We need a seven-axis robot arm for small electronics and lab firms, who want it on a bench next to people, without a fence. They load fixtures and drive screws behind other machines, so the elbow must be able to move aside while the tool stays put. It should carry 3 kg, tool included, with the arm stretched out level, and reach at least 850 mm from shoulder to tool face. I want 1 m/s at the tool when stretched, repeatability of 0.2 mm, and at least 150° each way on the joints that roll and 100° on those that bend. It gets lifted onto its stand, so 25 kg at most. Indoors, air up to 40 °C.

It has to be fit for ISO 10218-1 and ISO/TS 15066. It must not drop when the power goes, people must see its state from any side, and no cables or screw heads should stick out along the arm. It runs on our control box: 48 V DC at 8 A continuous (384 W), one 24 V rail for logic and tool, a second that the safety relay cuts along with the 48 V, CAN and a torque-off wire, all on an M23 plug with 3 + earth power and 4 signal contacts. Our stand has M5 bolts from below every 30° on a 168 mm circle, the front place kept for an earth strap, and two opposite 5 mm dowels midway between bolts. Our tools have a 25 mm spigot, 6 mm long and hollow for their cable, and seven M4 screws and a 4 mm pin equally spaced on a 40 mm circle. They need 24 V at 0.5 A and CAN at the hand.

We'll build 100 a year and the build cost should stay under €18,000. We have the usual robot builder's set-up: machining, sheet metal, printing and assembly in house, and suppliers for castings, forgings, composites, mouldings, extrusions, heat treatment, coatings and circuit boards.

**Design reasoning**

**What the stretched arm asks**

The links add up to 970 mm from shoulder to tool face. The payload then loads the shoulder with 3 × 9.81 × 0.97 = 28.5 N m. I estimate the arm beyond the shoulder at 13.6 kg, centred about 0.44 m out, which adds 59 N m. So the shoulder holds about 88 N m, and two thirds of that is the arm itself. Every kilogram near the hand counts.

Repeating within 0.2 mm at 970 mm means 0.2 mrad at the shoulder. A planetary gear with 3 arcminutes of play would swing the tool by 0.85 mm, so the joints get strain wave gears.

**An elbow that circles while the tool stands still**

Roll and pitch joints alternate. The first three axes meet in the shoulder and the last three in the wrist, so the elbow can swing round the line between them. With joints set side by side, that swing has no fixed circle and the controller must solve it numerically.

A fork would hold each pitch joint on both sides, but it needs a second bearing and a second cheek. I hang each link on one side instead, on a crossed roller bearing that takes the tilting moment. The links bow out and are scooped to clear their neighbour, which gives 110° each way at the shoulder and 120° at elbow and wrist.

**Three joint sizes**

One size for all seven joints would be simplest. But the large joint's bought parts weigh about 1.7 kg and the small one's 0.6 kg. Large joints at J5 to J7 would add some 23 N m at the shoulder, which has nothing to spare. So there are three sizes, with gears 25, 20 and 17. With 70% gear efficiency assumed:

- J1 and J2: the motor gives 1.4 × 120 × 0.7 = 118 N m without end, and the gear is rated at 87. J2 holds 88. J1 is vertical and only accelerates the arm.
- J3 and J4: the motor gives 0.75 × 100 × 0.7 = 52 N m, the gear 40. J4 holds about 36, of which the payload makes 3 × 9.81 × 0.57 = 17; J3 holds about as much when the elbow is bent square and the whole arm lies level.
- J5 to J7: 0.25 × 100 × 0.7 = 17 N m. J5 and J6 hold under 9; J7 turns the tool about its own axis.

Lifting at 90°/s takes 88 × 1.57 / 0.7 = 197 W at J2, about half of the supply.

**Bought gears, turned housings**

Finished hollow actuators would save work, but seven of them would take too much of €18,000. I buy gear component sets, frameless motors, brakes and bearings, and build one module in three sizes around them. The cost aim also rules out seven torque sensors. Contact is judged from motor current and from the difference between an encoder on the motor and one on the output.

Housings, caps and hubs are turned from 6061-T6. Output and motor shafts are 42CrMo4, since they carry small threads, dowels and ground seats. The stator is bonded in its housing, which passes the heat on to the link's metal rim and shell.

**Shells without lids**

The links are smooth closed shapes that curve two ways. Carbon laminate would be lighter, but seven shapes at 100 a year mean hand lay-up in seven moulds, and laminate carries motor heat poorly. I choose investment castings in A356, 1.8 to 3.2 mm thick, cast round soluble cores because the inside is wider than the mouths. They are bored at both ends and lacquered black.

Turned aluminium inserts are keyed and bonded into the bores. At the large joint's peak of 157 N m, the bond sees about 157,000 / 61.4 / 6,560 mm² = 0.4 MPa. Facing grooves fill with epoxy and lock each insert endwise.

At each joint the insert on the output side, a collar, slides over an output hub and is held by seven radial screws. At the large size each one sees 157,000 / 58 / 7 = 390 N. A snapped-on acrylic ring hides them, and LEDs behind it show the arm's state all round.

The domes of links 3 and 5 are too shallow for a module with its plugs. The elbow's and wrist's modules therefore sit reversed, in links 4 and 6.

**Wires through the joints**

Power, CAN and safety wires run from driver board to driver board through the hollow joints. The narrowest liner is 9.8 mm inside, for a bundle of 3.8 mm. The wires lie loose between a tie on the board and a tie on the output side, so each twists over a long length. From the base board to J2's board, 48 V and ground have two wires each.

**Stopping without end stops**

A spring brake on every motor shaft closes when the power goes. They hold 1.8 × 120 = 216, 80 and 30 N m at the outputs, over twice the worst load.

Metal end stops don't work here. At 170° each way only 20° of the circle is left for lugs and buffers, and the shoulder stores an estimated 15 J at full speed. Instead, a second processor on each driver board follows both encoders. It cuts torque and closes the brake as soon as the joint is too fast for the angle that is left.

**Base and hand**

The base is turned from thick tube: a 182 mm foot with the stand's threads and dowel holes, and the M23 inlet at the back. Its cover carries fuses and a braking resistor, which takes the energy of a slowing arm. At the hand, the tool's spigot and pin locate in a turned flange. A hard anodised ring takes the wear, and a small board feeds the socket in the bore.

**Assembly and service**

Each module is built, zeroed and brake-tested on the bench. The arm then goes together from the base outward: module into link, hub on, wires plugged, next link over the hub, radial screws, light ring. Links 3 and 4 come joined by their module, as do links 5 and 6. For service a ring snaps off, its seven screws come out and the arm parts at that joint. At elbow and wrist, the wires must first be unplugged at the roll joint before them.

**Check against the brief**

- Payload 3 kg, stretched level: met. J2 holds 88 N m against a rated 87 with the load's centre at the tool face, and 0.3 N m more for every 10 mm that the centre lies beyond it. Moves need an estimated 105 N m of the 157 N m peak. Endless holding is up to the motor, which gives 118. The gear's 87 is a rating for its life at 2,000 rpm, not a limit at rest: 90°/s is 15 × 120 = 1,800 rpm, and 88 N m without a pause would still give (87 / 88)³ × 2,000 / 1,800 = 1.07 times that life.
- Reach 850 mm: met, 970 mm.
- Speed 1 m/s: 90°/s gives 1.57 × 0.97 = 1.5 m/s; to be tested under load.
- Repeatability 0.2 mm: to be tested. The shells bend an estimated 0.5 mm under the payload, but the same way each time.
- Range 150° and 100°: met, with at least 170° and 110°. With 120° at J2, a runaway shoulder is estimated to stop only about 1° before the shells touch. J2's range therefore ends at 110°, which leaves about 11°; its brake time must be measured.
- Mass 25 kg: estimated at 22 kg from modules of this size and 23.4 kg piece by piece; to be weighed. The castings cost some mass against laminate.
- 40 °C: to be tested. The windings have no temperature sensor; the driver limits their heat from the current.
- Holding without power: missed. Once closed, every brake holds over twice its load, but the hand of the stretched arm may sag a few centimetres until they grip. A relay on each driver board must short the motor's phases when the brakes' rail falls, which slows the arm meanwhile; the sag that is left must be measured. Still to be worked out are contacts that bear the shorted motor's current, room for them on the three sizes of board, and how they are kept from closing while the motor is still driven.
- State visible from any side: met, by seven full rings.
- Nothing sticking out along the arm: met; only the earth screw on the foot and the inlet show. The 0.4 mm running gaps at the rings are not proof against hosing.
- Control box, stand and tool fits: met. The inlet has 3 + earth power and 4 signal contacts. The foot has twelve M5 threads on 168 mm, the front one for the earth strap, and two opposite 5 mm H7 holes midway between threads. The flange has a 25 mm bore that ends 8 mm below the tool face, for the 6 mm spigot, and seven M4 threads and a 4 mm H7 hole on 40 mm; 24 V at 0.5 A and CAN reach it.
- Supply of 384 W: not shown. J2, J4 and J6 lifting together at full speed take 197 + 108 + 32 = 337 W, and the winding losses that come on top must be worked out before release.
- ISO 10218-1 and ISO/TS 15066: to be tested. No safety level can be claimed before the firmware is validated, and contact sensing without torque sensors is the open question.
- €18,000: not costed. Component gear sets, repeated turned parts, castings and the missing torque sensors serve it, but the bought parts and castings must be quoted and the work in house costed before the design is released.

**Next steps**

The model that follows lacks the relays. These steps hold up its release:

1. Design the relays into the driver boards and try a power cut with the arm stretched.
2. Time the shoulder's brake.
3. Work out the winding losses and check the whole draw against 384 W.
4. Get quotes for the bought parts and castings, and cost the work in house.

design.py (build123d, millimetres) builds the pieces and their assembly, and ends with product, the parts list, where each made piece names the folder of its shop programs. Its other words: bodies: what moves as one, the first standing still; joins: how the copies of a body hold; joints: a tree, each at 0 in the pose drawn; couples: gears, screws, belts and cables; order: each copy with the way it comes from, and how far; show: about six seconds of the product at work; stands: false if it is held, hung or bolted down; mounted: what a wall, door or bench holds; carries: the load of its use; yearly: how many are made in a year; spec: the ratings, loads, sizes and flows of such a product; drives: what moves each axis; tools: tool points with their payload; unit: two parts of one bought reducer or screw; harnesses: wires and cables with their ends, holds and runs, cut to length. Part 1 of 3:

FILE: design.py
"""Seven-axis collaborative arm: hollow shells with bonded inserts, on seven strain wave joint modules of three sizes."""
import math
from types import SimpleNamespace

from build123d import *


# ---------------------------------------------------------------- axes
BASE_TO_RING_1, RING_1_TO_SHOULDER = 123, 193
SHOULDER_TO_RING_3, RING_3_TO_ELBOW = 174, 226
ELBOW_TO_RING_5, RING_5_TO_WRIST = 137, 228
WRIST_TO_RING_7, RING_7_TO_FLANGE = 125, 80
POSE = dict(J1=24, J2=-16.5, J3=14.5, J4=93.5, J5=0, J6=54.5, J7=20)  # from upright
RANGE = dict(J1=170, J2=110, J3=170, J4=120, J5=170, J6=120, J7=175)  # each way from upright
SPEED = dict(J1=90, J2=90, J3=120, J4=120, J5=150, J6=150, J7=180)
PAYLOAD_KG = 3

# ---------------------------------------------------------------- shells
WALLS, NOSE_WALL = {1: 3.2, 2: 3, 3: 2.4, 4: 2, 5: 2, 6: 1.8}, 1.8  # by link
SEAT_WALL, CAST_STOCK, BOSS_RUN, BOND_LINE = 3, 1, 8, 0.1
KEY_D, KEY_LEN, KEY_END_PLAY, KEY_TURNS = 3, 8, 0.2, (90, 240)  # two round keys clock each insert, in one position only
KEY_RUN, KEY_LEAD_D, KEY_LEAD_OFF = 12, 5, 0.8  # beyond this run, a spigot's flute opens out to a lead-in
LOCK_AT, LOCK_W, LOCK_DEPTH = 3, 3, 0.6  # facing grooves in seat and spigot, in which the epoxy sets to a locking ring
LOFT_STEPS, LOFT_POINTS = 49, 12
# A link runs from its roll ring (about z) to its pitch ring (about x), and its sections fan round the scoop.
# Control rows: x and z on the scoop's side, x and z on the back, half width, fullness (%) of the scoop's side and of the back.
LINK_ROWS = {
    1: [(64.5, 12.5, -64.5, 12.5, 64.5, 0, 0), (64.5, 32, -64.5, 32, 64.5, 0, 0), (65, 60, -63, 53, 64, 1, 0), (46, 101, -69, 82, 59, 4, 0),
        (6, 112, -86, 113, 55, 7, 1), (-22, 114, -108, 148, 56, 9, 2), (-27, 123, -116, 199, 62, 8, 5), (-22, 128.5, -94, 258, 64, 2, 3),
        (-16.5, 128.5, -42, 257.5, 64.5, 0, 0), (-12.5, 128.5, -12.5, 257.5, 64.5, 0, 0)],
    2: [(53, 10, -53, 10, 53, 0, 0), (53, 28, -53, 30, 53, 0, 0), (52, 50, -58, 48, 53, 1, 0), (39, 82, -71, 70, 52, 4, 0),
        (7, 92, -90, 100, 51, 8, 2), (-21, 96, -105, 139, 55, 9, 3), (-26, 105, -106, 192, 62, 7, 5), (-21, 109.5, -81, 241, 64, 2, 2),
        (-16.5, 109.5, -36, 238.5, 64.5, 0, 0), (-12.5, 109.5, -12.5, 238.5, 64.5, 0, 0)],
    3: [(53, 10, -53, 10, 53, 0, 0), (53, 28, -53, 34, 53, 0, 0), (55, 63, -60, 63, 54, 0, 0), (21, 79, -66, 100, 50, 4, 0),
        (-14, 105, -74, 145, 48, 9, 1), (-33, 149, -86, 192, 50, 11, 2), (-41, 169, -94, 243, 52, 8, 5), (-37, 173, -82, 280, 53, 2, 2),
        (-32, 173, -48, 279, 53, 0, 0), (-28, 173, -28, 279, 53, 0, 0)],
    4: [(47, 8.5, -47, 8.5, 47, 0, 0), (47, 23, -47, 22, 47, 0, 0), (46, 42, -47, 36, 46, 0, 0), (38, 69, -53, 55, 44, 1, 0),
        (18, 74, -64, 84, 44, 4, 1), (1, 75, -76, 120, 47, 4, 3), (-4, 80, -83, 163, 50, 2, 5), (0, 84, -69, 190, 51, 0, 1),
        (4, 84, -16, 190, 53, 0, 0), (8, 84, 8, 190, 53, 0, 0)],
    5: [(47, 8.5, -47, 8.5, 47, 0, 0), (47, 24, -47, 26, 47, 0, 0), (49, 53, -49, 57, 49, 0, 0), (31, 84, -65, 93, 49, 4, 0),
        (-12, 118, -80, 138, 44, 9, 1), (-46, 156, -89, 189, 43, 10, 3), (-52, 177, -91, 238, 45, 7, 5), (-47, 181, -76, 274, 47, 2, 3),
        (-42.5, 181, -55, 275, 47, 0, 0), (-38.5, 181, -38.5, 275, 47, 0, 0)],
    6: [(47, 8.5, -47, 8.5, 47, 0, 0), (47, 23, -47, 22, 47, 0, 0), (47, 42, -50, 36, 50, 0, 0), (43, 66, -59, 55, 51, 1, 0),
        (25, 71, -71, 83, 50, 4, 1), (13, 71, -74, 114, 50, 5, 5), (9, 75, -67, 152, 53, 4, 8), (13, 78, -48, 177, 50, 1, 5),
        (17.5, 78, -5, 172, 47, 0, 0), (21.5, 78, 21.5, 172, 47, 0, 0)],
}
NOSE_ROWS = [(47, 8.5), (47, 23), (51, 38), (41, 60), (31, 73), (14, 79), (0, 79)]  # control points: radius, z
NOSE_OPENING, NOSE_LIP_D, NOSE_LIP_TOP, NOSE_LIP_BLEND = 51, 55, 76.5, 1.5  # a raised lip closes round the tool flange

# ---------------------------------------------------------------- base
FOOT_D, FOOT_T, FOOT_FILLET = 182, 13, 3
FOOT_PCD, FOOT_HOLES, FOOT_SCREW = 168, 12, 5
FOOT_PIN, FOOT_PIN_DEPTH = 5, 8  # two H7 holes in the underside for the stand's dowels
CONE_FOOT_D, CONE_TOP_D = 152, 136
BASE_BORE, BASE_MOUTH, LEDGE_Z = 122, 142, 22
PLATE_D, PLATE_T, PLATE_PLAY, PLATE_PCD, PLATE_SCREWS = 158, 3, 0.3, 149, 4
EARTH_PCD, EARTH_TURNS = 132, dict(earth=165, bond=205)  # one screw for the inlet's earth wire, one for the arm's
BASE_BOARD_SIZE, BASE_BOARD_AT, BASE_BOARD_INSET, CLINCH_D, CLINCH_LEN = (68, 50), (10, -13), 4, 4.2, 8
BASE_SOCKETS = dict(power=((-15, -9, 180), "mega4_flat"), signal=((-23, 8, 180), "micro4_flat"),  # on the base board: middle of the pins, heading
                    bus=((8, 14.5, 90), "micro10_flat"), resistor=((23.5, -11, 0), "micro2_flat"))
RESISTOR_L, RESISTOR_W, RESISTOR_H, RESISTOR_BODY, RESISTOR_FOOT = 100, 30, 13, 72, 2  # braking resistor
RESISTOR_Y, RESISTOR_PITCH, STUD, STUD_LEN, NUT_AF, NUT_H = 33, 88, 4, 10, 7, 3.2  # on two clinched studs, under ISO 4032 nuts
INLET_Z, INLET_FACE, INLET_SPOT = 40, 71, 30
INLET_THREAD, INLET_PITCH, INLET_DEPTH = 20, 1.5, 15  # M20 x 1.5 for an M23 receptacle
# The M23 8-pole power insert, by pin: net, contact diameter, radius and turn. Pin 2 is the standard's leading earth contact
INLET_PINS = dict(power={"1": ("+48V", 2, 5.5, 200), "2": ("PE", 2, 0, 0), "3": ("GND", 2, 5.5, 270), "4": ("+24V", 2, 5.5, 340)},
                  signal={"A": ("CANH", 1, 5.5, 30), "B": ("CANL", 1, 5.5, 70), "C": ("+24V_BRAKES", 1, 5.5, 110), "D": ("STO", 1, 5.5, 150)})

# ---------------------------------------------------------------- tool end, z from ring 7
FLANGE_D, FLANGE_PCD, FLANGE_BORE = 50, 40, 25
FLANGE_HOLES, FLANGE_SCREW, FLANGE_BORE_DEPTH = 8, 4, 8  # seven are tapped, the eighth is reamed H7 for the tool's pin
FACE_RING_D, FACE_RING_T = 48, 0.8
ADAPTER_D, ADAPTER_BORE, ADAPTER_TOP, ADAPTER_FLOOR = 68, 52, 53, 4
ADAPTER_PCD, ADAPTER_SCREWS, FLANGE_FOOT_T, FLANGE_THROAT = 61, 6, 4, 28
FLANGE_BARREL_D, FLANGE_BARREL_TOP, LOOP_ROOM_D = 54, 69, 50  # the room holds a loop of the bus, so that the head lifts off
TOOL_TIE_PCD, TOOL_TIE_HEADING = 38, 30  # the bus leaves its last tie aslant, into that loop
TOOL_BOARD_D, TOOL_BOARD_Z, TOOL_BOARD_PCD, TOOL_BOARD_TURN = 39.5, 62, 34, 22.5

# ---------------------------------------------------------------- joint modules
# z runs along the axis toward the output, from the middle of the light ring. Columns: J1 and J2, J3 and J4, J5 to J7.
JOINT_SIZES = dict(
    shell_d=(129, 106, 94), ring_w=(25, 20, 17), band=(3.5, 3, 2.5),
    lap=(20, 17, 14), socket_t=(12, 10, 10), screw=(4, 3, 3),  # inserts
    body_d=(101, 82, 71), flange_d=(121, 98, 86), mount_pcd=(110, 90, 78), mount_len=(12, 10, 8),  # housings
    cap_pcd=(91, 74, 63), cap_t=(5.5, 4, 5), cap_len=(10, 8, 8), tie_pcd=(93, 76, 65.5), tie_len=(50, 45, 40),
    rim_d=(116, 94, 82), skirt_d=(108, 88, 77), hub_t=(6, 5.5, 4.5), hub_bore=(24, 19, 16), hub_pcd=(37, 29, 23), hub_screw=(5, 4, 3), hub_len=(12, 12, 8),  # output hub
    radial_len=(10, 8, 8), radial_gap=(200, 80, 240), ring_split=(0, 80, 60),  # turn without a radial screw, and of the light ring's split
    dowel_d=(4, 3, 3), dowel_len=(10, 8, 8), dowel_out=(4, 3, 2.5),  # ISO 8734
    seal_d=(63, 52, 42), seal_w=(5, 4, 4), input_seal_d=(50, 37, 32), sleeve_len=(10, 8, 8),  # sealing rings of the slim G series, and the output seal's sleeve
    gear=(25, 20, 17), ratio=(120, 100, 100), gear_torque=(87, 40, 24), teeth_d=(63.5, 50.8, 43.2), cup_len=(22, 21.5, 20),  # strain wave set
    series=("high-torque", "standard", "standard"), rated=(87, 40, 17), peak=(157, 82, 28),  # at the joint: the least of gear, motor and driver
    spline_z=(-2, -2, -4), spline_d=(85, 70, 60), spline_w=(10, 7.5, 6.5), spline_pcd=(75, 62, 54), spline_n=(16, 12, 12), spline_len=(16, 12, 12),
    boss_d=(42, 34, 29), boss_t=(5, 4, 3), boss_pcd=(33.5, 27, 22), boss_n=(8, 8, 6), boss_screw=(4, 3, 3), boss_len=(16, 12, 10),
    clamp_t=(4, 3, 2.5), wave_pcd=(33, 25.5, 20.5), wave_screw=(3, 2.5, 2), wave_len=(12, 10, 8),
    roller_bore=(50, 40, 30), roller_d=(80, 65, 55), roller_w=(13, 10, 10), roller_pcd=(64.3, 52, 42.1), roller=(4.9, 3.8, 3.8),  # output bearing
    journal_d=(40, 30, 25), main_d=(50, 37, 32), main_w=(6, 4, 4), main_no=(6708, 6706, 6705),  # motor bearing
    clip_bore=(39, 29.2, 24.3), clip_wall=(3, 2.2, 1.9), clip_t=(0.8, 0.6, 0.5),  # its retaining ring, of the light single-turn series without lugs
    tube_d=(25, 20, 15), cable_bore=(22, 17, 12), steady_d=(32, 27, 21), steady_no=(6705, 6704, 6702),  # cable tube and its bearings
    stator_d=(85, 70, 50), stack=(13, 10, 8), winding=(5.5, 5, 4), stator_bore=(63, 51, 35), stator_rim=(2.2, 2, 1.6),  # motor
    rotor_bore=(51, 40, 26), motor_torque=(1.4, 0.75, 0.25), motor_amps=(8.2, 5.5, 2.2),
    tail_d=(40, 34, 25), tail_flats=(38, 32, 24), brake_d=(84, 68, 58), brake_w=(16, 13, 12), brake_torque=(1.8, 0.8, 0.3),  # brake
    code_seat_d=(37, 31, 23.5), code_hub_d=(48, 39, 33),  # motor's code ring
    motor_code=((1.5, 64), (1.28, 64), (2, 32)), output_code=((2, 32), (1.5, 32), (1.28, 32)),  # pole width and pole pairs of the master tracks
    link_socket=((14.5, 37, -30), (11, 32, -30), (18, 22, -90)), link_kind=("micro10_flat", "nano8_flat", "nano8"),  # on the driver board: middle of the pins, heading
    tube_socket=((-6, -39.5, 0), (-6.5, -33, 0), (-6.5, -27.5, 0)), tube_kind=("micro10_flat", "nano8_flat", "nano8_flat"),
    motor_socket=((36, 0), (30, 0), (24, 0)), brake_socket=((35, 15.5), (27.5, 12), (23, 10)), led_socket=((22, -26), (16, -21), (10.5, -16.5)),
)
MOUNT_SCREWS, CAP_SCREWS, HUB_SCREWS, TIE_SCREWS, WAVE_SCREWS, STANDOFFS = 12, 8, 8, 4, 4, 3
MOUNT_TURN, CAP_TURN, HUB_TURN, TIE_TURN, STANDOFF_TURN, DOWEL_TURN = 15, 22.5, 22.5, 45, 90, 180  # first hole of each pattern
RADIAL_PITCH = 40  # degrees between a collar's radial screws
SLEEVE_PITCH, SLEEVE_PILOT, SLEEVE_SLOTS, SLEEVE_SLOT_W, SLEEVE_SLOT_DEPTH = 0.75, 3, 4, 3, 1  # the seal sleeve's fine thread, plain bore and spanner slots
TIE_HEADING = 100  # the bus crosses its tie behind the board in this direction
BRAKE_LEAD_TURN, LED_LEAD_TURN = 24, -64  # the motor's leads leave at 0
LEAD_SLOT, LEAD_FLUTE_D, LEAD_FLUTE_DEPTH, TAIL_GROOVE_W, TAIL_GROOVE_DEPTH = 9, 12, 3.5, 5, 1
SEAL_W, STEADY_W, PILOT, HUB_PILOT, AIR_GAP, ROTOR_OVERHANG = 4, 4, 1.5, 2.5, 0.6, 2
BRAKE_PLATE, STANDOFF_LEN, STANDOFF_STUD, STANDOFF_THREAD, BOARD_T, BOARD_SCREW = 2, 10, 5, 6, 1.6, 2.5
CODE_CHIPS = {1.28: ("iC-MU", 3.6), 1.5: ("iC-MU150", 3.6), 2: ("iC-MU200", 4)}  # by pole width: the chip, and the distance of its two tracks
CODE_GAP, CODE_FACE_T, CODE_MARGIN, CODE_RING_T, CODE_SEAT = 1.4, 1.3, 1.5, 4.2, 3.5  # the shoulders set the code rings 0.5 over their chips
SET_SCREW, SET_SCREW_LEN, SET_SCREW_Z = 2, 4, 2.4  # ISO 4026, one in each code ring
SLIP, FINE, EDGE = 0.04, 0.02, 0.5  # play of a pilot, play or grip of a ground or reamed fit, lead-in chamfer
HUB_FILLET = 2  # at the root of the output hub's boss, which the arm's weight bends to and fro
CLIP_PLAY, CLIP_GAP = 0.1, 2  # a retaining ring's play in its groove, and the gap between its ends
LIP_PRESS = 0.2  # a seal's free lip lies this far inside its shaft
NIP = 0.2  # the seat of the output bearing's outer ring is this much shorter than the ring's nominal width, so that the screws also clamp the thinnest ring
STEADY_LAND, STEADY_RELIEF = 1, 0.5  # the motor shaft's shoulder takes the tube bearing's outer ring on this land, and stands clear of its inner ring
HUB_NIP = 0.02  # the hub presses this far on the seal sleeve, which is ground to suit its bearing, and then seats on the shaft's end
SLIDE, BONDED, GRIP = 0.1, 0.02, 0.01  # play of the large slide-in seats and of a bearing in retaining compound; grip of a k5 journal
RING_PROUD, RING_CROWN, RING_PLAY, RING_GAP, RING_DRAFT = 0.8, 0.6, 0.1, 0.4, 0.7
CATCH_TURN, CATCH_D, CATCH_DEPTH = 6, 3, 1.3  # flutes in the collar for the light ring's barbs
GATE_POCKET_W, GATE_POCKET_DEPTH = 1.6, 0.7  # in the ungated end of each ring half, behind a lip that keeps the seam shut
DOWEL_SLOT = 0.3  # the flexspline's second dowel hole is this much longer, along the line of the two dowels
LINER_WALL, LINER_PLAY, LINER_END_PLAY, LINER_LIP = 1, 0.2, 0.8, 1  # the lips narrow the bore by this much
# The pegs of the sockets (Molex Micro-Fit 43045, Mega-Fit 76825, Nano-Fit 105314 and 105310): diameter, places ahead and aside
PEGS = dict(micro10_flat=(3, 5.82, (-3.85, 3.85)), micro4_flat=(3, 5.82, (0,)), micro2_flat=(3, 5.82, (0,)), mega4_flat=(3, 10.05, (0,)),
            nano8_flat=(1.7, 8.43, (-3.75, 3.75)), nano8=(1.3, 2.59, (0,)))
SADDLE_W, SADDLE_L, SADDLE_H, SADDLE_FLOOR, SADDLE_INSET = 13, 7, 6, 1, 11  # screwed cable tie saddle

# ---------------------------------------------------------------- supply
VOLTS, AUX_VOLTS, TOOL_AMPS, LOGIC_AMPS, BRAKE_AMPS, LED_AMPS = 48, 24, 0.5, 0.1, 0.25, 0.2
MAIN_FUSE, BUS_FUSE, AUX_FUSE, BRAKE_FUSE = 10, (7, 4, 2.5), 2.5, 0.5  # amps; the 48 V fuses step down with the bus's wires, by joint size
CHOPPER_OHMS, CHOPPER_WATTS, CHOPPER_FUSE, LED_FUSE = 10, 60, 2, 0.375  # the chopper's slow fuse passes 40 W without end, and opens in seconds on a stuck switch's 4.8 A

# thread: pitch, clearance hole, head diameter (ISO 4762), key
THREADS = {2: (0.4, 2.4, 3.8, 1.5), 2.5: (0.45, 2.9, 4.5, 2), 3: (0.5, 3.4, 5.5, 2.5), 4: (0.7, 4.5, 7, 3), 5: (0.8, 5.5, 8.5, 4)}
BUTTON_HEADS = {3: (5.7, 1.65, 2), 4: (7.6, 2.2, 2.5)}  # ISO 7380: diameter, height, key
SUNK_HEAD, SUNK_BELOW = 2.24, 0.2  # ISO 10642 head in thread diameters, and how far it lies under the face


def joint_sizes(column):
    """One column of the table, with the places along the axis that follow from it."""
    j = SimpleNamespace(column=column, **{name: row[column] for name, row in JOINT_SIZES.items()})
    j.end = j.ring_w / 2  # the shells end at +end and -end
    j.seat_d = j.shell_d - 2 * SEAT_WALL
    j.neck_d = j.seat_d + 1.6
    j.mount_z = j.band - j.end
    j.flange_top = -1
    j.radial_z = j.end / 2
    j.rim_top = j.end + 4
    j.boss_z = j.spline_z + j.cup_len
    j.roller_z = j.boss_z + 2.5
    j.roller_top = j.roller_z + j.roller_w
    j.cap_z = j.roller_top + 1
    j.cap_top = j.cap_z + j.cap_t
    j.cap_sink = BUTTON_HEADS[j.screw][1] + SUNK_BELOW
    j.seal_z = j.roller_top + 0.5
    j.hub_z = j.roller_top + j.sleeve_len
    j.hub_top = j.hub_z + j.hub_t
    j.shaft_top = j.hub_z + HUB_PILOT - HUB_NIP
    j.hub_boss_d = j.roller_bore + 6
    j.sleeve_d = j.roller_bore + 5
    j.shaft_pilot_d = j.roller_bore - 1  # the sleeve's thread passes over it
    j.sleeve_thread = (j.roller_top + SLEEVE_PILOT, j.hub_z - SLEEVE_SLOT_DEPTH)
    j.shaft_thread = (j.sleeve_thread[0] - 1.5 * SLEEVE_PITCH, j.hub_z - EDGE)
    j.socket_d = j.body_d + 1  # board, brake and tie screws pass through it freely
    j.spline_back = j.spline_z - j.spline_w
    j.wall_z = j.spline_back - 0.5
    j.main_top = j.wall_z - SEAL_W - 1.5
    j.main_z = j.main_top - j.main_w
    j.clip_groove = (j.main_top, j.main_top + j.clip_t + CLIP_PLAY)
    j.rotor_top = j.main_z - 2
    j.stack_top = j.rotor_top - ROTOR_OVERHANG
    j.stack_z = j.stack_top - j.stack
    j.rotor_z = j.stack_z - ROTOR_OVERHANG
    j.rotor_seat_d = j.rotor_bore - 0.03
    j.winding_d = j.stator_d - 2 * j.stator_rim
    j.back_z = j.stack_z - j.winding - 1.5
    j.brake_back = j.back_z - j.brake_w
    j.board_z = j.brake_back - STANDOFF_LEN
    j.code_z = j.board_z + CODE_GAP  # face of both encoder rings
    j.code_top = j.code_z + CODE_RING_T
    j.tube_seat_d = j.tube_d - 1
    j.shaft_end = j.code_top + 0.3
    j.steady_z = j.shaft_end + CODE_SEAT
    j.flats_top = j.back_z - 1
    j.standoff_pcd = j.brake_d - 6
    j.lead_r = j.body_d / 2 - 3
    # grooves in the motor housing's wall: inner diameter, outer diameter, floor
    j.head_groove = (j.spline_pcd - THREADS[j.screw][2] - 0.8, j.spline_d - 0.2, j.spline_back - j.screw - 0.5)
    j.winding_groove = (j.stator_bore + 1, j.winding_d + 1.2, j.stack_top + j.winding + 1)
    return j


LARGE, MEDIUM, SMALL = (joint_sizes(column) for column in range(3))
TOOL_END = SimpleNamespace(**{**vars(SMALL), "gear": f"{SMALL.gear} tool"})  # J7's hub, which carries the tool adapter
LINK_ENDS = {1: (LARGE, LARGE), 2: (MEDIUM, LARGE), 3: (MEDIUM, MEDIUM), 4: (SMALL, MEDIUM), 5: (SMALL, SMALL), 6: (SMALL, SMALL)}  # roll end, pitch end
SOCKET, COLLAR = 1, -1  # a module's z runs out of the shell at a socket, and into it at a collar
LINK_INSERTS = {1: (COLLAR, SOCKET), 2: (SOCKET, COLLAR), 3: (COLLAR, COLLAR), 4: (SOCKET, SOCKET), 5: (COLLAR, COLLAR), 6: (SOCKET, SOCKET)}
BASE_H = BASE_TO_RING_1 + LARGE.mount_z
UP, DOWN = (Align.CENTER, Align.CENTER, Align.MIN), (Align.CENTER, Align.CENTER, Align.MAX)
FLIP = Rot(180, 0, 0)


# ================================================================ features
def polar(radius, degrees, z=0):
    return radius * math.cos(math.radians(degrees)), radius * math.sin(math.radians(degrees)), z


def corners(outline):
    """An outline of (diameter, z) or (diameter, z, chamfer) as plain points (radius, z)."""
    plain, points = [(p[0] / 2, p[1]) for p in outline], []
    for k, (here, given) in enumerate(zip(plain, outline)):
        if len(given) == 2:
            points.append(here)
            continue
        for other in (plain[k - 1], plain[(k + 1) % len(plain)]):
            points.append(tuple(a + (b - a) * given[2] / math.dist(here, other) for a, b in zip(here, other)))
    return points


def half_section(outline):
    """The sketch that a turned piece is revolved from."""
    with BuildSketch(Plane.XZ) as sketch:
        with BuildLine():
            Polyline(*corners(outline), close=True)
        make_face()
    return sketch.sketch


def ring_outline(bore, outer, low, high, edge=0):
    return [(d, z, edge) if edge else (d, z) for d, z in ((bore, low), (outer, low), (outer, high), (bore, high))]


def pattern(kind, size, pcd, count, z, depth, turn=0, side=1, counterbore=0, first=0, head=None):
    """A circle of holes in the face at z that looks along side: "tap" or "clear" for a thread; "press", "slip" or a blind H7 "location" for a dowel."""
    places = [polar(pcd / 2, turn + 360 * k / count, z) for k in range(first, count)]
    return SimpleNamespace(kind=kind, size=size, places=places, z=z, depth=depth, side=side, counterbore=counterbore, head=head or THREADS[size][2])


def dowel_holes(j, pcd, z, through=0, count=1, turn=DOWEL_TURN, side=1):
    """Blind holes that dowels are pressed into, or holes through that thickness which slip over them."""
    return pattern("slip" if through else "press", j.dowel_d, pcd, count, z, through or j.dowel_len - j.dowel_out + 1, turn, side)


def hole_sizes(holes):
    """The finished diameter, the drill's diameter, and how much deeper the drill goes."""
    pitch, clearance, *_ = THREADS[holes.size]
    return {"tap": (holes.size, holes.size - pitch, 3 * pitch), "clear": (clearance, clearance, 0),
            "press": (holes.size - FINE, holes.size - 0.2, 1), "slip": (holes.size + FINE, holes.size - 0.2, 0), "location": (holes.size, holes.size - 0.2, 1)}[holes.kind]


def mouths(holes, lift=0):
    """A place over each hole of a pattern, with z out of the face."""
    return [Pos(p) * (Location() if holes.side > 0 else FLIP) * Pos(0, 0, lift) for p in holes.places]


def drill(patterns):
    for holes in patterns.values():
        finished, drilled, deeper = hole_sizes(holes)
        with Locations(*mouths(holes)):
            Cylinder(finished / 2, holes.depth, align=DOWN, mode=Mode.SUBTRACT)
            if deeper:
                Cylinder(drilled / 2, holes.depth + deeper, align=DOWN, mode=Mode.SUBTRACT)
            if holes.counterbore:
                Cylinder((holes.head + 0.5) / 2, holes.counterbore, align=DOWN, mode=Mode.SUBTRACT)


def radial_places(j, diameter):
    """Where the radial screws meet that diameter, with z outward. Two are left out under the links' necks; only one position takes all seven."""
    return [Rot(0, 0, turn) * Pos(diameter / 2, 0, j.radial_z) * Rot(0, 90, 0) for turn in range(RADIAL_PITCH, 360, RADIAL_PITCH) if turn != j.radial_gap]


def catch_places(j, split=0):
    return [polar((j.neck_d + CATCH_D) / 2 - CATCH_DEPTH, split + turn) for turn in (CATCH_TURN, 180 - CATCH_TURN, 180 + CATCH_TURN, -CATCH_TURN)]


def peg_holes(*sockets):
    """Place and diameter of each hole that a board has for the pegs of its sockets."""
    return [(Pos(x, -y) * Rot(0, 0, -heading) * Pos(PEGS[kind][1], aside), PEGS[kind][0]) for (x, y, heading), kind in sockets for aside in PEGS[kind][2]]


def key_places(j, insert, off=0):
    """Where the keys lie between seat and spigot, from the shell's end, with z into the shell."""
    return [Pos(polar(j.seat_d / 2 + off, turn, -insert * j.end)) * (FLIP if insert == SOCKET else Location()) for turn in KEY_TURNS]


def lock_groove(j, insert):
    """The ring of epoxy that locks an insert in its shell: inner and outer diameter, and its two ends."""
    return j.seat_d - 2 * (BOND_LINE + LOCK_DEPTH), j.seat_d + 2 * LOCK_DEPTH, *sorted(-insert * (j.end + LOCK_AT + w) for w in (0, LOCK_W))


def cut_keys_and_lock(j, insert, in_shell=None):
    """The flutes and the groove of a spigot, or of the seat at that place in a shell."""
    place, off, length = (Location(), -FINE, j.lap) if in_shell is None else (in_shell, FINE, KEY_LEN + KEY_END_PLAY)
    with BuildPart(mode=Mode.PRIVATE) as groove:
        revolve(half_section(ring_outline(*lock_groove(j, insert))), Axis.Z)
    add(place * groove.part, mode=Mode.SUBTRACT)
    with Locations(*[place * key for key in key_places(j, insert, off)]):
        Cylinder(KEY_D / 2, length, align=UP, mode=Mode.SUBTRACT)
    if in_shell is None:
        with Locations(*[key * Pos(0, 0, KEY_RUN) for key in key_places(j, insert, KEY_LEAD_OFF)]):
            Cylinder(KEY_LEAD_D / 2, j.lap, align=UP, mode=Mode.SUBTRACT)


def sink_d(thread):
    return SUNK_HEAD * thread + 2 * SUNK_BELOW


# ================================================================ shells
def blend(rows, t):
    """The row at t (0 to 1) on the cubic B-spline that the rows control."""
    spans = len(rows) - 3
    knots = [0] * 3 + list(range(spans + 1)) + [spans] * 3
    first = max(0, min(int(t * spans), spans - 1))
    near = list(rows[first:first + 4])
    for level in (1, 2, 3):
        for k in range(3, level - 1, -1):
            share = (t * spans - knots[first + k]) / (knots[first + k + 4 - level] - knots[first + k])
            near[k] = [a + (b - a) * share for a, b in zip(near[k - 1], near[k])]
    return near[3]


def boss(wall, j, away, flare=0):
    """What is added to a wall at this distance from a mouth, so that the insert's seat can be bored, also where the skin flares out."""
    return (SEAT_WALL + CAST_STOCK - wall + max(0, flare)) * math.exp(-(away / (j.lap + BOSS_RUN)) ** 4)


def skin_point(rows, t, turn, depth=0):
    """A point of a link's skin, or that far under it."""
    if depth:
        along = skin_point(rows, t + 1e-4, turn) - skin_point(rows, t - 1e-4, turn)
        around = skin_point(rows, t, turn + 1e-3) - skin_point(rows, t, turn - 1e-3)
        return skin_point(rows, t, turn) - around.cross(along).normalized() * depth
    x_in, z_in, x_out, z_out, half, full_in, full_out = blend(rows, t)
    c, s = math.cos(turn), math.sin(turn)
    full = 1 + (full_in * (1 + c) + full_out * (1 - c)) / 200 * math.sin(2 * turn) ** 2
    return Vector((x_in + x_out + full * c * (x_in - x_out)) / 2, full * s * half, (z_in + z_out + full * c * (z_in - z_out)) / 2)


def inner_point(number, t, turn, off=0):
    """A point of a link's inner face, or that far off it."""
    rows, wall, (roll, pitch) = LINK_ROWS[number], WALLS[number], LINK_ENDS[number]
    here, first, last = (skin_point(rows, along, turn) for along in (t, 0, 1))
    bosses = boss(wall, roll, (here - first).length, math.hypot(here.X, here.Y) - roll.shell_d / 2) + boss(wall, pitch, (here - last).length)
    return skin_point(rows, t, turn, wall + bosses + off)


def half_skin(number, inner=False, past=0):
    """The lofted outer or inner face on the +y side of a link; it runs past both ends by that much."""
    rows, sections, step = LINK_ROWS[number], [], math.pi / LOFT_POINTS
    for k in range(LOFT_STEPS + 1):
        points = [inner_point(number, k / LOFT_STEPS, n * step) if inner else skin_point(rows, k / LOFT_STEPS, n * step) for n in range(LOFT_POINTS + 1)]
        points = [p + past * Vector((k / LOFT_STEPS) ** 12, 0, -(1 - k / LOFT_STEPS) ** 12) for p in points]
        ways = [(0, y * step / math.sin(step), 0) for y in (points[1].Y, -points[-2].Y)]
        sections.append(Wire(Edge.make_spline(points, ways, parameters=list(range(LOFT_POINTS + 1)), scale=False)))
    return Shell.make_loft(sections).face()


def rims(face):
    """The two half circles in which a half skin ends."""
    return sorted((edge for edge in face.edges() if abs((edge @ 0.5).Y) > 1), key=lambda edge: (edge @ 0.5).Z)


def link_body(number, inner=False, past=0):
    near = half_skin(number, inner, past)
    far = near.mirror(Plane.XZ)
    return Solid(Shell([near, far, *(Face(Wire(pair)) for pair in zip(rims(near), rims(far)))]))


def link_mouths(number):
    """The middle of a link's roll end and of its pitch end, with z out of the shell."""
    first, last = LINK_ROWS[number][0], LINK_ROWS[number][-1]
    return Pos(0, 0, first[1]) * FLIP, Pos(last[0], 0, (last[1] + last[3]) / 2) * Rot(0, 90, 0)


def ring_place(number, end):
    """The middle of the light ring at a link's roll end (0) or pitch end (1), with z as its module has it. x points toward the neck, but away from it at ring 5."""
    place = link_mouths(number)[end] * Pos(0, 0, LINK_ENDS[number][end].end) * Rot(0, 0, 0 if end or number == 5 else 180)
    return place if LINK_INSERTS[number][end] == SOCKET else place * FLIP


def make_link_shell(number):
    outside, inside = link_body(number), link_body(number, inner=True, past=0.3)
    with BuildPart() as shell:
        add(outside)
        add(inside, mode=Mode.SUBTRACT)
        for end, j in enumerate(LINK_ENDS[number]):  # seats of the inserts
            with Locations(link_mouths(number)[end] * Rot(0, 0, 100)):
                Cylinder(j.seat_d / 2, 2 * (j.lap + EDGE), mode=Mode.SUBTRACT)
            cut_keys_and_lock(j, LINK_INSERTS[number][end], ring_place(number, end))
    return shell.part


def nose_section(inner=False, steps=24):
    points = []
    for k in range(steps + 1):
        before, here, after = (Vector(*blend(NOSE_ROWS, k / steps + dt)) for dt in (-1e-6, 0, 1e-6))
        way, depth = (after - before).normalized(), NOSE_WALL + boss(NOSE_WALL, SMALL, here.Y - SMALL.end, here.X - SMALL.shell_d / 2) if inner else 0
        points.append((round(here.X - depth * way.Y, 3), round(here.Y + depth * way.X, 3)))
    with BuildSketch(Plane.XZ) as sketch:
        with BuildLine():
            Spline(*points, tangents=[(0, 1), (-1, 0)])
            Polyline(points[-1], (0, points[0][1]), points[0])
        make_face()
        if not inner:
            with Locations((0, NOSE_LIP_TOP)):
                Rectangle(NOSE_LIP_D / 2, NOSE_LIP_TOP / 2, align=(Align.MIN, Align.MAX))
            fillet(sketch.vertices().filter_by_position(Axis.X, NOSE_OPENING / 2, NOSE_LIP_D / 2 + 1).sort_by(Axis.Y)[0], NOSE_LIP_BLEND)
    return sketch.sketch


def make_nose():
    with BuildPart() as nose:
        revolve(nose_section(), Axis.Z)
        revolve(nose_section(inner=True), Axis.Z, mode=Mode.SUBTRACT)
        Cylinder(SMALL.seat_d / 2, SMALL.end + SMALL.lap + EDGE, align=UP, mode=Mode.SUBTRACT)
        cut_keys_and_lock(SMALL, COLLAR, Location())
        Cylinder(NOSE_OPENING / 2, RING_7_TO_FLANGE, align=UP, mode=Mode.SUBTRACT)
    return nose.part


# ================================================================ inserts and light rings
def socket_outline(j):
    low, spigot, step = -j.end - j.lap, j.seat_d - 2 * BOND_LINE, j.mount_z - j.socket_t
    return [(j.seat_d - 5, low, EDGE), (spigot, low, EDGE), (spigot, -j.end), (j.shell_d + 0.6, -j.end, 0.3), (j.shell_d + 0.6, j.mount_z, 0.3),
            (j.socket_d, j.mount_z, EDGE), (j.socket_d, step, EDGE), (j.seat_d - 5, step)]


def socket_holes(j):
    return dict(module=pattern("tap", j.screw, j.mount_pcd, MOUNT_SCREWS, j.mount_z, j.socket_t, MOUNT_TURN), dowel=dowel_holes(j, j.mount_pcd, j.mount_z))


def make_socket(j):
    """Bonded in a shell's end, it takes the module. Its rim is the pale band beside the light ring."""
    with BuildPart() as socket:
        revolve(half_section(socket_outline(j)), Axis.Z)
        cut_keys_and_lock(j, SOCKET)
        drill(socket_holes(j))
    return socket.part


def collar_outline(j):
    top, spigot = j.end + j.lap, j.seat_d - 2 * BOND_LINE
    return [(j.rim_d, 0, EDGE), (j.neck_d, 0, 0.2), (j.neck_d, j.end), (spigot, j.end), (spigot, top, EDGE),
            (j.rim_d - 3, top, EDGE), (j.rim_d - 3, j.rim_top), (j.rim_d, j.rim_top)]


def make_collar(j):
    """Bonded in a shell's end, it slides over the output hub. The light ring hides its radial screws."""
    with BuildPart() as collar:
        revolve(half_section(collar_outline(j)), Axis.Z)
        cut_keys_and_lock(j, COLLAR)
        with Locations(*[place * Rot(0, 0, 45) for place in radial_places(j, j.neck_d)]):
            CounterSinkHole(THREADS[j.screw][1] / 2, sink_d(j.screw) / 2, j.radial_len, 90)
        with Locations(*catch_places(j, j.ring_split)):
            Cylinder(CATCH_D / 2, j.end, align=UP, mode=Mode.SUBTRACT)
    return collar.part


def light_ring_sizes(j, outer_d=None):
    """Inner and outer radius; lower edge, crown (the mould's parting) and upper edge."""
    low, high = j.mount_z + RING_GAP, j.end - RING_PLAY
    return j.neck_d / 2 + RING_PLAY, outer_d / 2 if outer_d else j.shell_d / 2 + RING_PROUD, low, (low + high) / 2, high


def make_light_ring_half(j, outer_d=None):
    """Two halves snap on the collar and close the ring."""
    inner, outer, low, crown, high = light_ring_sizes(j, outer_d)
    draft = (high - crown) * math.tan(math.radians(RING_DRAFT))
    top_r = min(outer, j.shell_d / 2 + RING_PROUD + 0.3) - RING_CROWN  # the wider ring on the base is domed in toward link 1
    with BuildPart() as half:
        with BuildSketch(Plane.XZ):
            with BuildLine():
                Polyline((top_r, high), (inner + draft, high), (inner, crown), (inner + draft, low), (outer - RING_CROWN, low))
                for radius, edge in ((outer - RING_CROWN, low), (top_r, high)):
                    ThreePointArc((radius, edge), ((2 * outer + radius) / 3, (edge + crown) / 2), (outer, crown))
            make_face()
        revolve(axis=Axis.Z, revolution_arc=180)
        with Locations(*[(x, y, crown) for x, y, _ in catch_places(j)[:2]]):
            barbs = Cone(CATCH_D / 2 - RING_PLAY, CATCH_D / 2 - RING_PLAY - draft, high - crown, align=UP, mode=Mode.PRIVATE)
        add(barbs & Solid.make_cylinder(inner + 1, high))
        with BuildSketch(Plane.YZ):  # drafted end faces
            Polygon((-1, low), (RING_PLAY / 2 + draft, low), (RING_PLAY / 2, crown), (RING_PLAY / 2 + draft, high), (-1, high), align=None)
        extrude(amount=outer + 1, both=True, mode=Mode.SUBTRACT)
        with BuildSketch(Plane.XY.offset(crown)):  # pocket for the vestige of the other half's gate
            with Locations((-inner, 0)):
                Rectangle(2 * GATE_POCKET_W, 2 * GATE_POCKET_DEPTH)
        extrude(amount=high - crown + 1, both=True, taper=-RING_DRAFT, mode=Mode.SUBTRACT)
    return half.part


def make_base_ring_half():
    return make_light_ring_half(LARGE, CONE_TOP_D)


# ================================================================ made pieces of a joint module
def gear_housing_outline(j):
    cup_room, shoulder, step = round(j.teeth_d + 2.5), j.roller_d - 6, j.spline_z + 14
    return [(j.spline_d, j.mount_z, 0.3), (j.flange_d, j.mount_z, 0.3), (j.flange_d, j.flange_top, 0.3), (j.body_d, j.flange_top), (j.body_d, j.cap_z, 0.3),
            (j.roller_d, j.cap_z, 0.3), (j.roller_d, j.roller_z), (shoulder, j.roller_z), (shoulder, step), (cup_room, step),
            (cup_room, j.spline_z), (j.spline_d, j.spline_z)]


def gear_housing_holes(j):
    tie_depth = j.tie_len - BRAKE_PLATE - (j.mount_z - j.back_z) + 1
    return dict(mount=pattern("clear", j.screw, j.mount_pcd, MOUNT_SCREWS, j.flange_top, j.flange_top - j.mount_z, MOUNT_TURN, counterbore=j.screw),
                cap=pattern("tap", j.screw, j.cap_pcd, CAP_SCREWS, j.cap_z, round(j.cap_len + j.cap_sink - j.cap_t) + 1.5, CAP_TURN),
                spline=pattern("tap", j.screw, j.spline_pcd, j.spline_n, j.spline_z, j.spline_len - j.spline_w + 1.5, side=-1),
                tie=pattern("tap", j.screw, j.tie_pcd, TIE_SCREWS, j.mount_z, tie_depth + 0.5, TIE_TURN, side=-1),
                mount_dowel=dowel_holes(j, j.mount_pcd, j.mount_z, j.flange_top - j.mount_z, side=-1), cap_dowel=dowel_holes(j, j.cap_pcd, j.cap_z))


def make_gear_housing(j):
    with BuildPart() as housing:
        revolve(half_section(gear_housing_outline(j)), Axis.Z)
        drill(gear_housing_holes(j))
        with BuildSketch(Plane.XY.offset(j.mount_z)):  # groove for the LED strip's tail
            with PolarLocations(j.flange_d / 2, 1, LED_LEAD_TURN):
                SlotCenterToCenter(j.flange_d - j.body_d + 2, TAIL_GROOVE_W)
        extrude(amount=TAIL_GROOVE_DEPTH, mode=Mode.SUBTRACT)
    return housing.part


def bearing_cap_outline(j):
    relief, spigot, low = round(j.roller_pcd + 3), j.roller_d - SLIP, j.cap_z + NIP
    return [(relief, j.roller_top), (spigot, j.roller_top, 0.3), (spigot, low), (j.body_d, low, 0.3), (j.body_d, j.cap_top, 0.3),
            (j.seal_d + 2 * EDGE, j.cap_top), (j.seal_d, j.seal_z + j.seal_w), (j.seal_d, j.seal_z), (relief, j.seal_z)]


def bearing_cap_holes(j):
    return dict(cap=pattern("clear", j.screw, j.cap_pcd, CAP_SCREWS, j.cap_top, j.cap_t, CAP_TURN, counterbore=j.cap_sink, head=BUTTON_HEADS[j.screw][0]),
                dowel=dowel_holes(j, j.cap_pcd, j.cap_top, j.cap_t))


def make_bearing_cap(j):
    """Clamps the output bearing's outer ring, and carries the output seal. Its screws are sunk, so that the hub passes over them."""
    with BuildPart() as cap:
        revolve(half_section(bearing_cap_outline(j)), Axis.Z)
        drill(bearing_cap_holes(j))
    return cap.part


def output_shaft_outline(j):
    top, journal, shoulder, pilot, lip = j.shaft_top, j.roller_bore - FINE, j.roller_bore + 6, j.boss_z + 3.5, j.cable_bore - LINER_LIP
    return [(j.tube_d, j.boss_z, 0.3), (j.boss_d, j.boss_z), (j.boss_d, j.boss_z + 0.5), (shoulder, j.boss_z + 0.5, 0.3), (shoulder, j.roller_z),
            (journal, j.roller_z), (journal, j.shaft_thread[1] - EDGE), (j.shaft_pilot_d - FINE, j.shaft_thread[1]), (j.shaft_pilot_d - FINE, top, 0.3),
            (lip, top, EDGE), (lip, top - LINER_LIP), (j.cable_bore, top - LINER_LIP), (j.cable_bore, pilot), (j.tube_d, pilot)]


def output_shaft_holes(j):
    return dict(hub=pattern("tap", j.hub_screw, j.hub_pcd, HUB_SCREWS, j.shaft_top, j.hub_len - j.hub_t + 1.5, HUB_TURN),
                flexspline=pattern("tap", j.boss_screw, j.boss_pcd, j.boss_n, j.boss_z, j.boss_len - j.boss_t - j.clamp_t + 1.5, side=-1),
                hub_dowel=dowel_holes(j, j.hub_pcd, j.shaft_top), flexspline_dowel=dowel_holes(j, j.boss_pcd, j.boss_z, count=2, turn=180 / j.boss_n, side=-1))


def make_output_shaft(j):
    with BuildPart() as shaft:
        revolve(half_section(output_shaft_outline(j)), Axis.Z)
        drill(output_shaft_holes(j))
    return shaft.part


def seal_sleeve_outline(j):
    bore, mouth, (low, high) = j.roller_bore + SLIP, j.roller_bore + EDGE, j.sleeve_thread
    return [(bore, j.roller_top, 0.3), (j.sleeve_d, j.roller_top, EDGE), (j.sleeve_d, j.hub_z, 0.1), (mouth, j.hub_z, 0.1),
            (mouth, high), (j.roller_bore, high), (j.roller_bore, low), (bore, low)]


def make_seal_sleeve(j):
    """A ring nut that holds the output shaft in the bearing's inner ring. Its plain bore centres the track of the output seal; the hub, pressing on it, locks it."""
    with BuildPart() as sleeve:
        revolve(half_section(seal_sleeve_outline(j)), Axis.Z)
        with Locations((0, 0, j.hub_z)):
            with PolarLocations(j.sleeve_d / 2, SLEEVE_SLOTS):
                Box(j.sleeve_d / 2, SLEEVE_SLOT_W, SLEEVE_SLOT_DEPTH, align=DOWN, mode=Mode.SUBTRACT)
    return sleeve.part


def output_hub_outline(j):
    room, rim, recess, top = j.body_d + 1.5, j.rim_d - SLIDE, j.shaft_pilot_d + SLIP, j.hub_top + HUB_PILOT
    return [(room, 0, EDGE), (rim, 0, 0.3), (rim, j.rim_top, EDGE), (j.skirt_d, j.rim_top), (j.skirt_d, j.hub_top, 1.5), (j.hub_boss_d, j.hub_top),
            (j.hub_boss_d, top, 0.3), (j.hub_bore, top, EDGE), (j.hub_bore, j.hub_z + HUB_PILOT, 0.3), (recess, j.hub_z + HUB_PILOT), (recess, j.hub_z, 0.3),
            (room, j.hub_z)]


def output_hub_fillets(j):
    """Radii by diameter. J7's hub has none, since the tool adapter is centred on its boss."""
    return {} if j is TOOL_END else {j.hub_boss_d: HUB_FILLET}


def output_hub_holes(j):
    top = j.hub_top + HUB_PILOT
    holes = dict(hub=pattern("clear", j.hub_screw, j.hub_pcd, HUB_SCREWS, top, j.hub_t, HUB_TURN), dowel=dowel_holes(j, j.hub_pcd, top, j.hub_t))
    return holes if j is TOOL_END else dict(holes, saddle=pattern("tap", BOARD_SCREW, j.skirt_d - 2 * SADDLE_INSET, 1, j.hub_top, j.hub_t))

def make_output_hub(j):
    """A bell that reaches back over the gear to the light ring, where the next link is screwed on."""
    with BuildPart() as hub:
        revolve(half_section(output_hub_outline(j)), Axis.Z)
        for d, radius in output_hub_fillets(j).items():
            fillet(hub.edges().filter_by(GeomType.CIRCLE).sort_by_distance((d / 2, 0, j.hub_top))[0], radius)
        drill(output_hub_holes(j))
        with Locations(*radial_places(j, j.rim_d)):
            Hole(j.screw / 2, j.radial_len)
    return hub.part


def cable_tube_outline(j):
    face, top, outer, lip = j.boss_z - j.boss_t, j.boss_z + 3, j.tube_d - FINE, j.cable_bore - LINER_LIP
    seat, ledge = j.tube_seat_d - FINE, j.code_top + LINER_LIP
    return [(lip, j.code_z, EDGE), (seat, j.code_z, 0.3), (seat, j.code_top), (outer, j.code_top, 0.1), (outer, face - j.clamp_t), (j.boss_d, face - j.clamp_t, 0.3), (j.boss_d, face, 0.3),
            (outer, face), (outer, top, 0.3), (j.cable_bore, top, 0.3), (j.cable_bore, ledge), (lip, ledge - 0.18)]  # the drill's point leaves the lip


def cable_tube_holes(j):
    return dict(flexspline=pattern("clear", j.boss_screw, j.boss_pcd, j.boss_n, j.boss_z - j.boss_t, j.clamp_t))


def make_cable_tube(j):
    """Clamps the flexspline, keeps the cables off the motor shaft, and brings the output's angle back to the board."""
    with BuildPart() as tube:
        revolve(half_section(cable_tube_outline(j)), Axis.Z)
        drill(cable_tube_holes(j))
    return tube.part


def bore_liner_sizes(j):
    """Outer diameter, and the two ends."""
    return j.cable_bore - LINER_PLAY, j.code_top + LINER_LIP, j.shaft_top - LINER_LIP - LINER_END_PLAY


def make_bore_liner(j):
    """A slippery sleeve, shut in between the lips of cable tube and output shaft, so that the bus doesn't chafe on steel."""
    outer, low, high = bore_liner_sizes(j)
    with BuildPart() as liner:
        revolve(half_section(ring_outline(outer - 2 * LINER_WALL, outer, low, high)), Axis.Z)
    return liner.part


def motor_housing_outline(j):
    outer, bore, room, lip, seat = j.body_d - SLIDE, j.stator_d + 0.05, j.winding_groove[1], j.main_d - 2.5, j.main_d + BONDED
    pilot, land = j.socket_d - SLIDE, j.mount_z - j.socket_t
    return [(bore, j.back_z, EDGE), (outer, j.back_z, EDGE), (outer, land), (pilot, land + PILOT), (pilot, j.mount_z, 0.3), (j.spline_d, j.mount_z, 0.3), (j.spline_d, j.wall_z),
            (j.input_seal_d, j.wall_z, 0.3), (j.input_seal_d, j.wall_z - SEAL_W), (lip, j.wall_z - SEAL_W), (lip, j.main_top), (seat, j.main_top),
            (seat, j.main_z, 0.3), (room, j.main_z), (room, j.stack_top), (bore, j.stack_top)]


def motor_housing_holes(j):
    return dict(tie=pattern("clear", j.screw, j.tie_pcd, TIE_SCREWS, j.mount_z, j.mount_z - j.back_z, TIE_TURN))


def make_motor_housing(j):
    with BuildPart() as housing:
        revolve(half_section(motor_housing_outline(j)), Axis.Z)
        revolve(half_section(ring_outline(*j.head_groove, j.wall_z)), Axis.Z, mode=Mode.SUBTRACT)
        revolve(half_section(ring_outline(*j.winding_groove, j.main_z)), Axis.Z, mode=Mode.SUBTRACT)
        drill(motor_housing_holes(j))
        with Locations((j.body_d / 2, 0, j.back_z)):  # slot for the motor's leads, which also clocks the stator
            Box(j.body_d / 2, LEAD_SLOT, j.stack_z - j.back_z, align=UP, mode=Mode.SUBTRACT)
        with Locations(lead_flute(j)):  # way for the LED strip's lead
            Cylinder(LEAD_FLUTE_D / 2, -j.back_z, align=DOWN, mode=Mode.SUBTRACT)
    return housing.part


def lead_flute(j):
    return polar((j.body_d + LEAD_FLUTE_D) / 2 - LEAD_FLUTE_DEPTH, LED_LEAD_TURN)


def motor_shaft_outline(j):
    top, bore, seat, collar = j.spline_back + PILOT, j.tube_d + 1, j.rotor_seat_d, j.rotor_bore + 3
    code, steady, journal, relief = j.steady_z, j.steady_z + 2 * STEADY_W, j.journal_d + GRIP, j.steady_d - 2 * STEADY_LAND
    return [(j.steady_d + BONDED, j.shaft_end, 0.3), (j.code_seat_d - SLIP, j.shaft_end, 0.3), (j.code_seat_d - SLIP, code), (j.tail_d, code), (j.tail_d, j.rotor_z),
            (seat, j.rotor_z, 0.3), (seat, j.rotor_top), (collar, j.rotor_top), (collar, j.main_z - 0.7), (j.journal_d + 2.5, j.main_z - 0.7),
            (j.journal_d + 2.5, j.main_z), (journal, j.main_z), (journal, top, 0.3), (bore, top),
            (bore, steady + STEADY_RELIEF), (relief, steady + STEADY_RELIEF), (relief, steady), (j.steady_d + BONDED, steady)]


def motor_shaft_holes(j):
    return dict(wave=pattern("tap", j.wave_screw, j.wave_pcd, WAVE_SCREWS, j.spline_back + PILOT, 5.5))


def make_motor_shaft(j):
    with BuildPart() as shaft:
        revolve(half_section(motor_shaft_outline(j)), Axis.Z)
        revolve(half_section(ring_outline(j.clip_bore, j.main_d, *j.clip_groove)), Axis.Z, mode=Mode.SUBTRACT)
        drill(motor_shaft_holes(j))
        with Locations(*[(0, side * (j.tail_flats / 2 + 2), j.flats_top) for side in (1, -1)]):  # flats that drive the brake disc
            Box(j.tail_d, 4, j.flats_top - j.shaft_end, align=DOWN, mode=Mode.SUBTRACT)
    return shaft.part


def driver_board_sizes(j):
    """Outer diameter, bore, and the notches (turn, radius) in which the leads come round its edge."""
    return j.body_d - 1, j.tube_d + 1, [(LED_LEAD_TURN, 4), (0, 5.5), (BRAKE_LEAD_TURN, 4.5)]


def standoff_holes(j):
    return pattern("tap", BOARD_SCREW, j.standoff_pcd, STANDOFFS, j.brake_back, STANDOFF_STUD + 0.6, STANDOFF_TURN, side=-1)


def make_driver_board(j):
    outer, bore, notches = driver_board_sizes(j)
    with BuildPart() as board:
        with BuildSketch():
            Circle(outer / 2)
            Circle(bore / 2, mode=Mode.SUBTRACT)
            for turn, radius in notches:
                with PolarLocations(outer / 2, 1, -turn):
                    Circle(radius, mode=Mode.SUBTRACT)
            with PolarLocations(j.standoff_pcd / 2, STANDOFFS, -STANDOFF_TURN):
                Circle((BOARD_SCREW + 0.2) / 2, mode=Mode.SUBTRACT)
            for place, d in peg_holes((j.link_socket, j.link_kind), (j.tube_socket, j.tube_kind)):
                with Locations(place):
                    Circle(d / 2, mode=Mode.SUBTRACT)
        extrude(amount=BOARD_T)
    return board.part


# ================================================================ base and tool end
def base_outline():
    recess, recess_d, ceiling = PLATE_T + PLATE_PLAY, PLATE_D + 2 * PLATE_PLAY, BASE_H - LARGE.socket_t
    return [(recess_d, 0, 0.3), (FOOT_D, 0, EDGE), (FOOT_D, FOOT_T, 1), (CONE_FOOT_D, FOOT_T), (CONE_TOP_D, BASE_H, EDGE), (LARGE.socket_d, BASE_H, EDGE),
            (LARGE.socket_d, ceiling, EDGE), (BASE_BORE, ceiling), (BASE_BORE, LEDGE_Z, EDGE), (BASE_MOUTH, LEDGE_Z), (BASE_MOUTH, recess, 0.3), (recess_d, recess)]


def base_holes():
    return dict(module=pattern("tap", LARGE.screw, LARGE.mount_pcd, MOUNT_SCREWS, BASE_H, LARGE.socket_t, MOUNT_TURN), dowel=dowel_holes(LARGE, LARGE.mount_pcd, BASE_H),
                anchor=pattern("tap", FOOT_SCREW, FOOT_PCD, FOOT_HOLES, 0, FOOT_T, side=-1),  # bolted from under its stand
                stand=pattern("location", FOOT_PIN, FOOT_PCD, 2, 0, FOOT_PIN_DEPTH, 180 / FOOT_HOLES, side=-1),
                plate=pattern("tap", 3, PLATE_PCD, PLATE_SCREWS, PLATE_T + PLATE_PLAY, 6.5, 45, side=-1),
                **{name: pattern("tap", 4, EARTH_PCD, 1, LEDGE_Z, 9.5, turn, side=-1) for name, turn in EARTH_TURNS.items()})


INLET = Pos(0, INLET_FACE, INLET_Z) * Rot(-90, 0, 0)


def make_base():
    with BuildPart() as base:
        revolve(half_section(base_outline()), Axis.Z)
        fillet([edge for edge in base.edges().filter_by(GeomType.CIRCLE) if abs(2 * edge.radius - CONE_FOOT_D) < 0.01], FOOT_FILLET)
        drill(base_holes())
        with Locations(INLET):
            Cylinder(INLET_SPOT / 2, 10, align=UP, mode=Mode.SUBTRACT)
            Cylinder(INLET_THREAD / 2, INLET_DEPTH, align=DOWN, mode=Mode.SUBTRACT)
    return base.part


BASE_BOARD = Pos(*BASE_BOARD_AT, PLATE_PLAY + CLINCH_LEN)
RESISTOR = Pos(0, RESISTOR_Y, PLATE_PLAY + PLATE_T)


def base_board_holes():
    x, y = (side / 2 - BASE_BOARD_INSET for side in BASE_BOARD_SIZE)
    return [(x, y), (-x, y), (-x, -y), (x, -y)]


def resistor_holes():
    return [(side * RESISTOR_PITCH / 2, 0) for side in (1, -1)]


def clinch_holes():
    """Place and diameter of the holes for the board's standoffs and the resistor's studs in the plate, which lies face down."""
    return [((frame.position.X + x, -frame.position.Y - y, PLATE_T), d)
            for frame, holes, d in ((BASE_BOARD, base_board_holes(), CLINCH_D), (RESISTOR, resistor_holes(), STUD)) for x, y in holes]


def make_base_board():
    with BuildPart() as board:
        with BuildSketch():
            RectangleRounded(*BASE_BOARD_SIZE, BASE_BOARD_INSET)
            with Locations(*base_board_holes()):
                Circle(1.6, mode=Mode.SUBTRACT)
            for place, d in peg_holes(*BASE_SOCKETS.values()):
                with Locations(place):
                    Circle(d / 2, mode=Mode.SUBTRACT)
        extrude(amount=BOARD_T)
    return board.part


def make_base_plate():
    with BuildPart() as plate:
        Cylinder(PLATE_D / 2, PLATE_T, align=UP)
        with Locations(*[(x, y, PLATE_T) for x, y, _ in base_holes()["plate"].places]):
            CounterSinkHole(THREADS[3][1] / 2, sink_d(3) / 2, PLATE_T, 90)
        for place, d in clinch_holes():
            with Locations(place):
                Hole(d / 2)
    return plate.part


ADAPTER_Z = SMALL.hub_top + HUB_PILOT


def tool_adapter_outline():
    low, recess, floor = SMALL.hub_top + 0.3, SMALL.hub_boss_d + SLIP, ADAPTER_Z + ADAPTER_FLOOR
    return [(recess, low, 0.3), (ADAPTER_D, low, EDGE), (ADAPTER_D, ADAPTER_TOP, 0.3), (ADAPTER_BORE, ADAPTER_TOP, EDGE), (ADAPTER_BORE, floor),
            (SMALL.hub_bore, floor, EDGE), (SMALL.hub_bore, ADAPTER_Z, 0.3), (recess, ADAPTER_Z)]


def tool_adapter_holes():
    floor = ADAPTER_Z + ADAPTER_FLOOR
    return dict(hub=pattern("clear", SMALL.hub_screw, SMALL.hub_pcd, HUB_SCREWS, floor, ADAPTER_FLOOR, HUB_TURN), hub_dowel=dowel_holes(SMALL, SMALL.hub_pcd, floor, ADAPTER_FLOOR),
                flange=pattern("tap", 3, ADAPTER_PCD, ADAPTER_SCREWS, ADAPTER_TOP, 7.5), flange_dowel=dowel_holes(SMALL, ADAPTER_PCD, ADAPTER_TOP, turn=180 / ADAPTER_SCREWS),
                saddle=pattern("tap", BOARD_SCREW, TOOL_TIE_PCD, 1, floor, ADAPTER_FLOOR + HUB_PILOT))


def make_tool_adapter():
    with BuildPart() as adapter:
        revolve(half_section(tool_adapter_outline()), Axis.Z)
        drill(tool_adapter_holes())
    return adapter.part


FACE_RING_Z = RING_7_TO_FLANGE - FACE_RING_T


def tool_flange_outline():
    low, spigot, foot, lip = ADAPTER_TOP - 2, ADAPTER_BORE - SLIP, ADAPTER_TOP + FLANGE_FOOT_T, RING_7_TO_FLANGE - FLANGE_BORE_DEPTH
    return [(LOOP_ROOM_D, low, 0.3), (spigot, low, 0.3), (spigot, ADAPTER_TOP), (ADAPTER_D, ADAPTER_TOP, 0.3), (ADAPTER_D, foot, 0.3), (FLANGE_BARREL_D, foot),
            (FLANGE_BARREL_D, FLANGE_BARREL_TOP, EDGE), (FLANGE_D, FLANGE_BARREL_TOP), (FLANGE_D, FACE_RING_Z, 0.3), (FLANGE_BORE, FACE_RING_Z, 0.3), (FLANGE_BORE, lip),
            (FLANGE_THROAT, lip), (FLANGE_THROAT, TOOL_BOARD_Z), (LOOP_ROOM_D, TOOL_BOARD_Z)]


def tool_flange_holes():
    return dict(tool=pattern("tap", FLANGE_SCREW, FLANGE_PCD, FLANGE_HOLES, FACE_RING_Z, 8, first=1), tool_pin=pattern("location", FLANGE_SCREW, FLANGE_PCD, 1, FACE_RING_Z, 6),
                foot=pattern("clear", 3, ADAPTER_PCD, ADAPTER_SCREWS, ADAPTER_TOP, FLANGE_FOOT_T, side=-1),
                foot_dowel=dowel_holes(SMALL, ADAPTER_PCD, ADAPTER_TOP, FLANGE_FOOT_T, turn=180 / ADAPTER_SCREWS, side=-1),
                board=pattern("tap", 2, TOOL_BOARD_PCD, 4, TOOL_BOARD_Z, 5.5, TOOL_BOARD_TURN, side=-1))


def make_tool_flange():
    with BuildPart() as flange:
        revolve(half_section(tool_flange_outline()), Axis.Z)
        drill(tool_flange_holes())
    return flange.part


FACE_RING_BORE = FLANGE_BORE + 1


def make_face_ring():
    """A hard anodised wear shim on the tool face, ground parallel. The tool's screws clamp it on the flange."""
    with BuildPart() as ring:
        with BuildSketch():
            Circle(FACE_RING_D / 2)
            Circle(FACE_RING_BORE / 2, mode=Mode.SUBTRACT)
            with PolarLocations(FLANGE_PCD / 2, FLANGE_HOLES):
                Circle(THREADS[FLANGE_SCREW][1] / 2, mode=Mode.SUBTRACT)
        extrude(amount=FACE_RING_T)
    return ring.part


def make_tool_board():
    with BuildPart() as board:
        with BuildSketch():
            Circle(TOOL_BOARD_D / 2)
            with PolarLocations(TOOL_BOARD_PCD / 2, 4, TOOL_BOARD_TURN):
                Circle(1.1, mode=Mode.SUBTRACT)
        extrude(amount=BOARD_T)
    return board.part


# ================================================================ bought parts
def spline_holes(j):
    return pattern("clear", j.screw, j.spline_pcd, j.spline_n, j.spline_back, j.spline_w, side=-1)
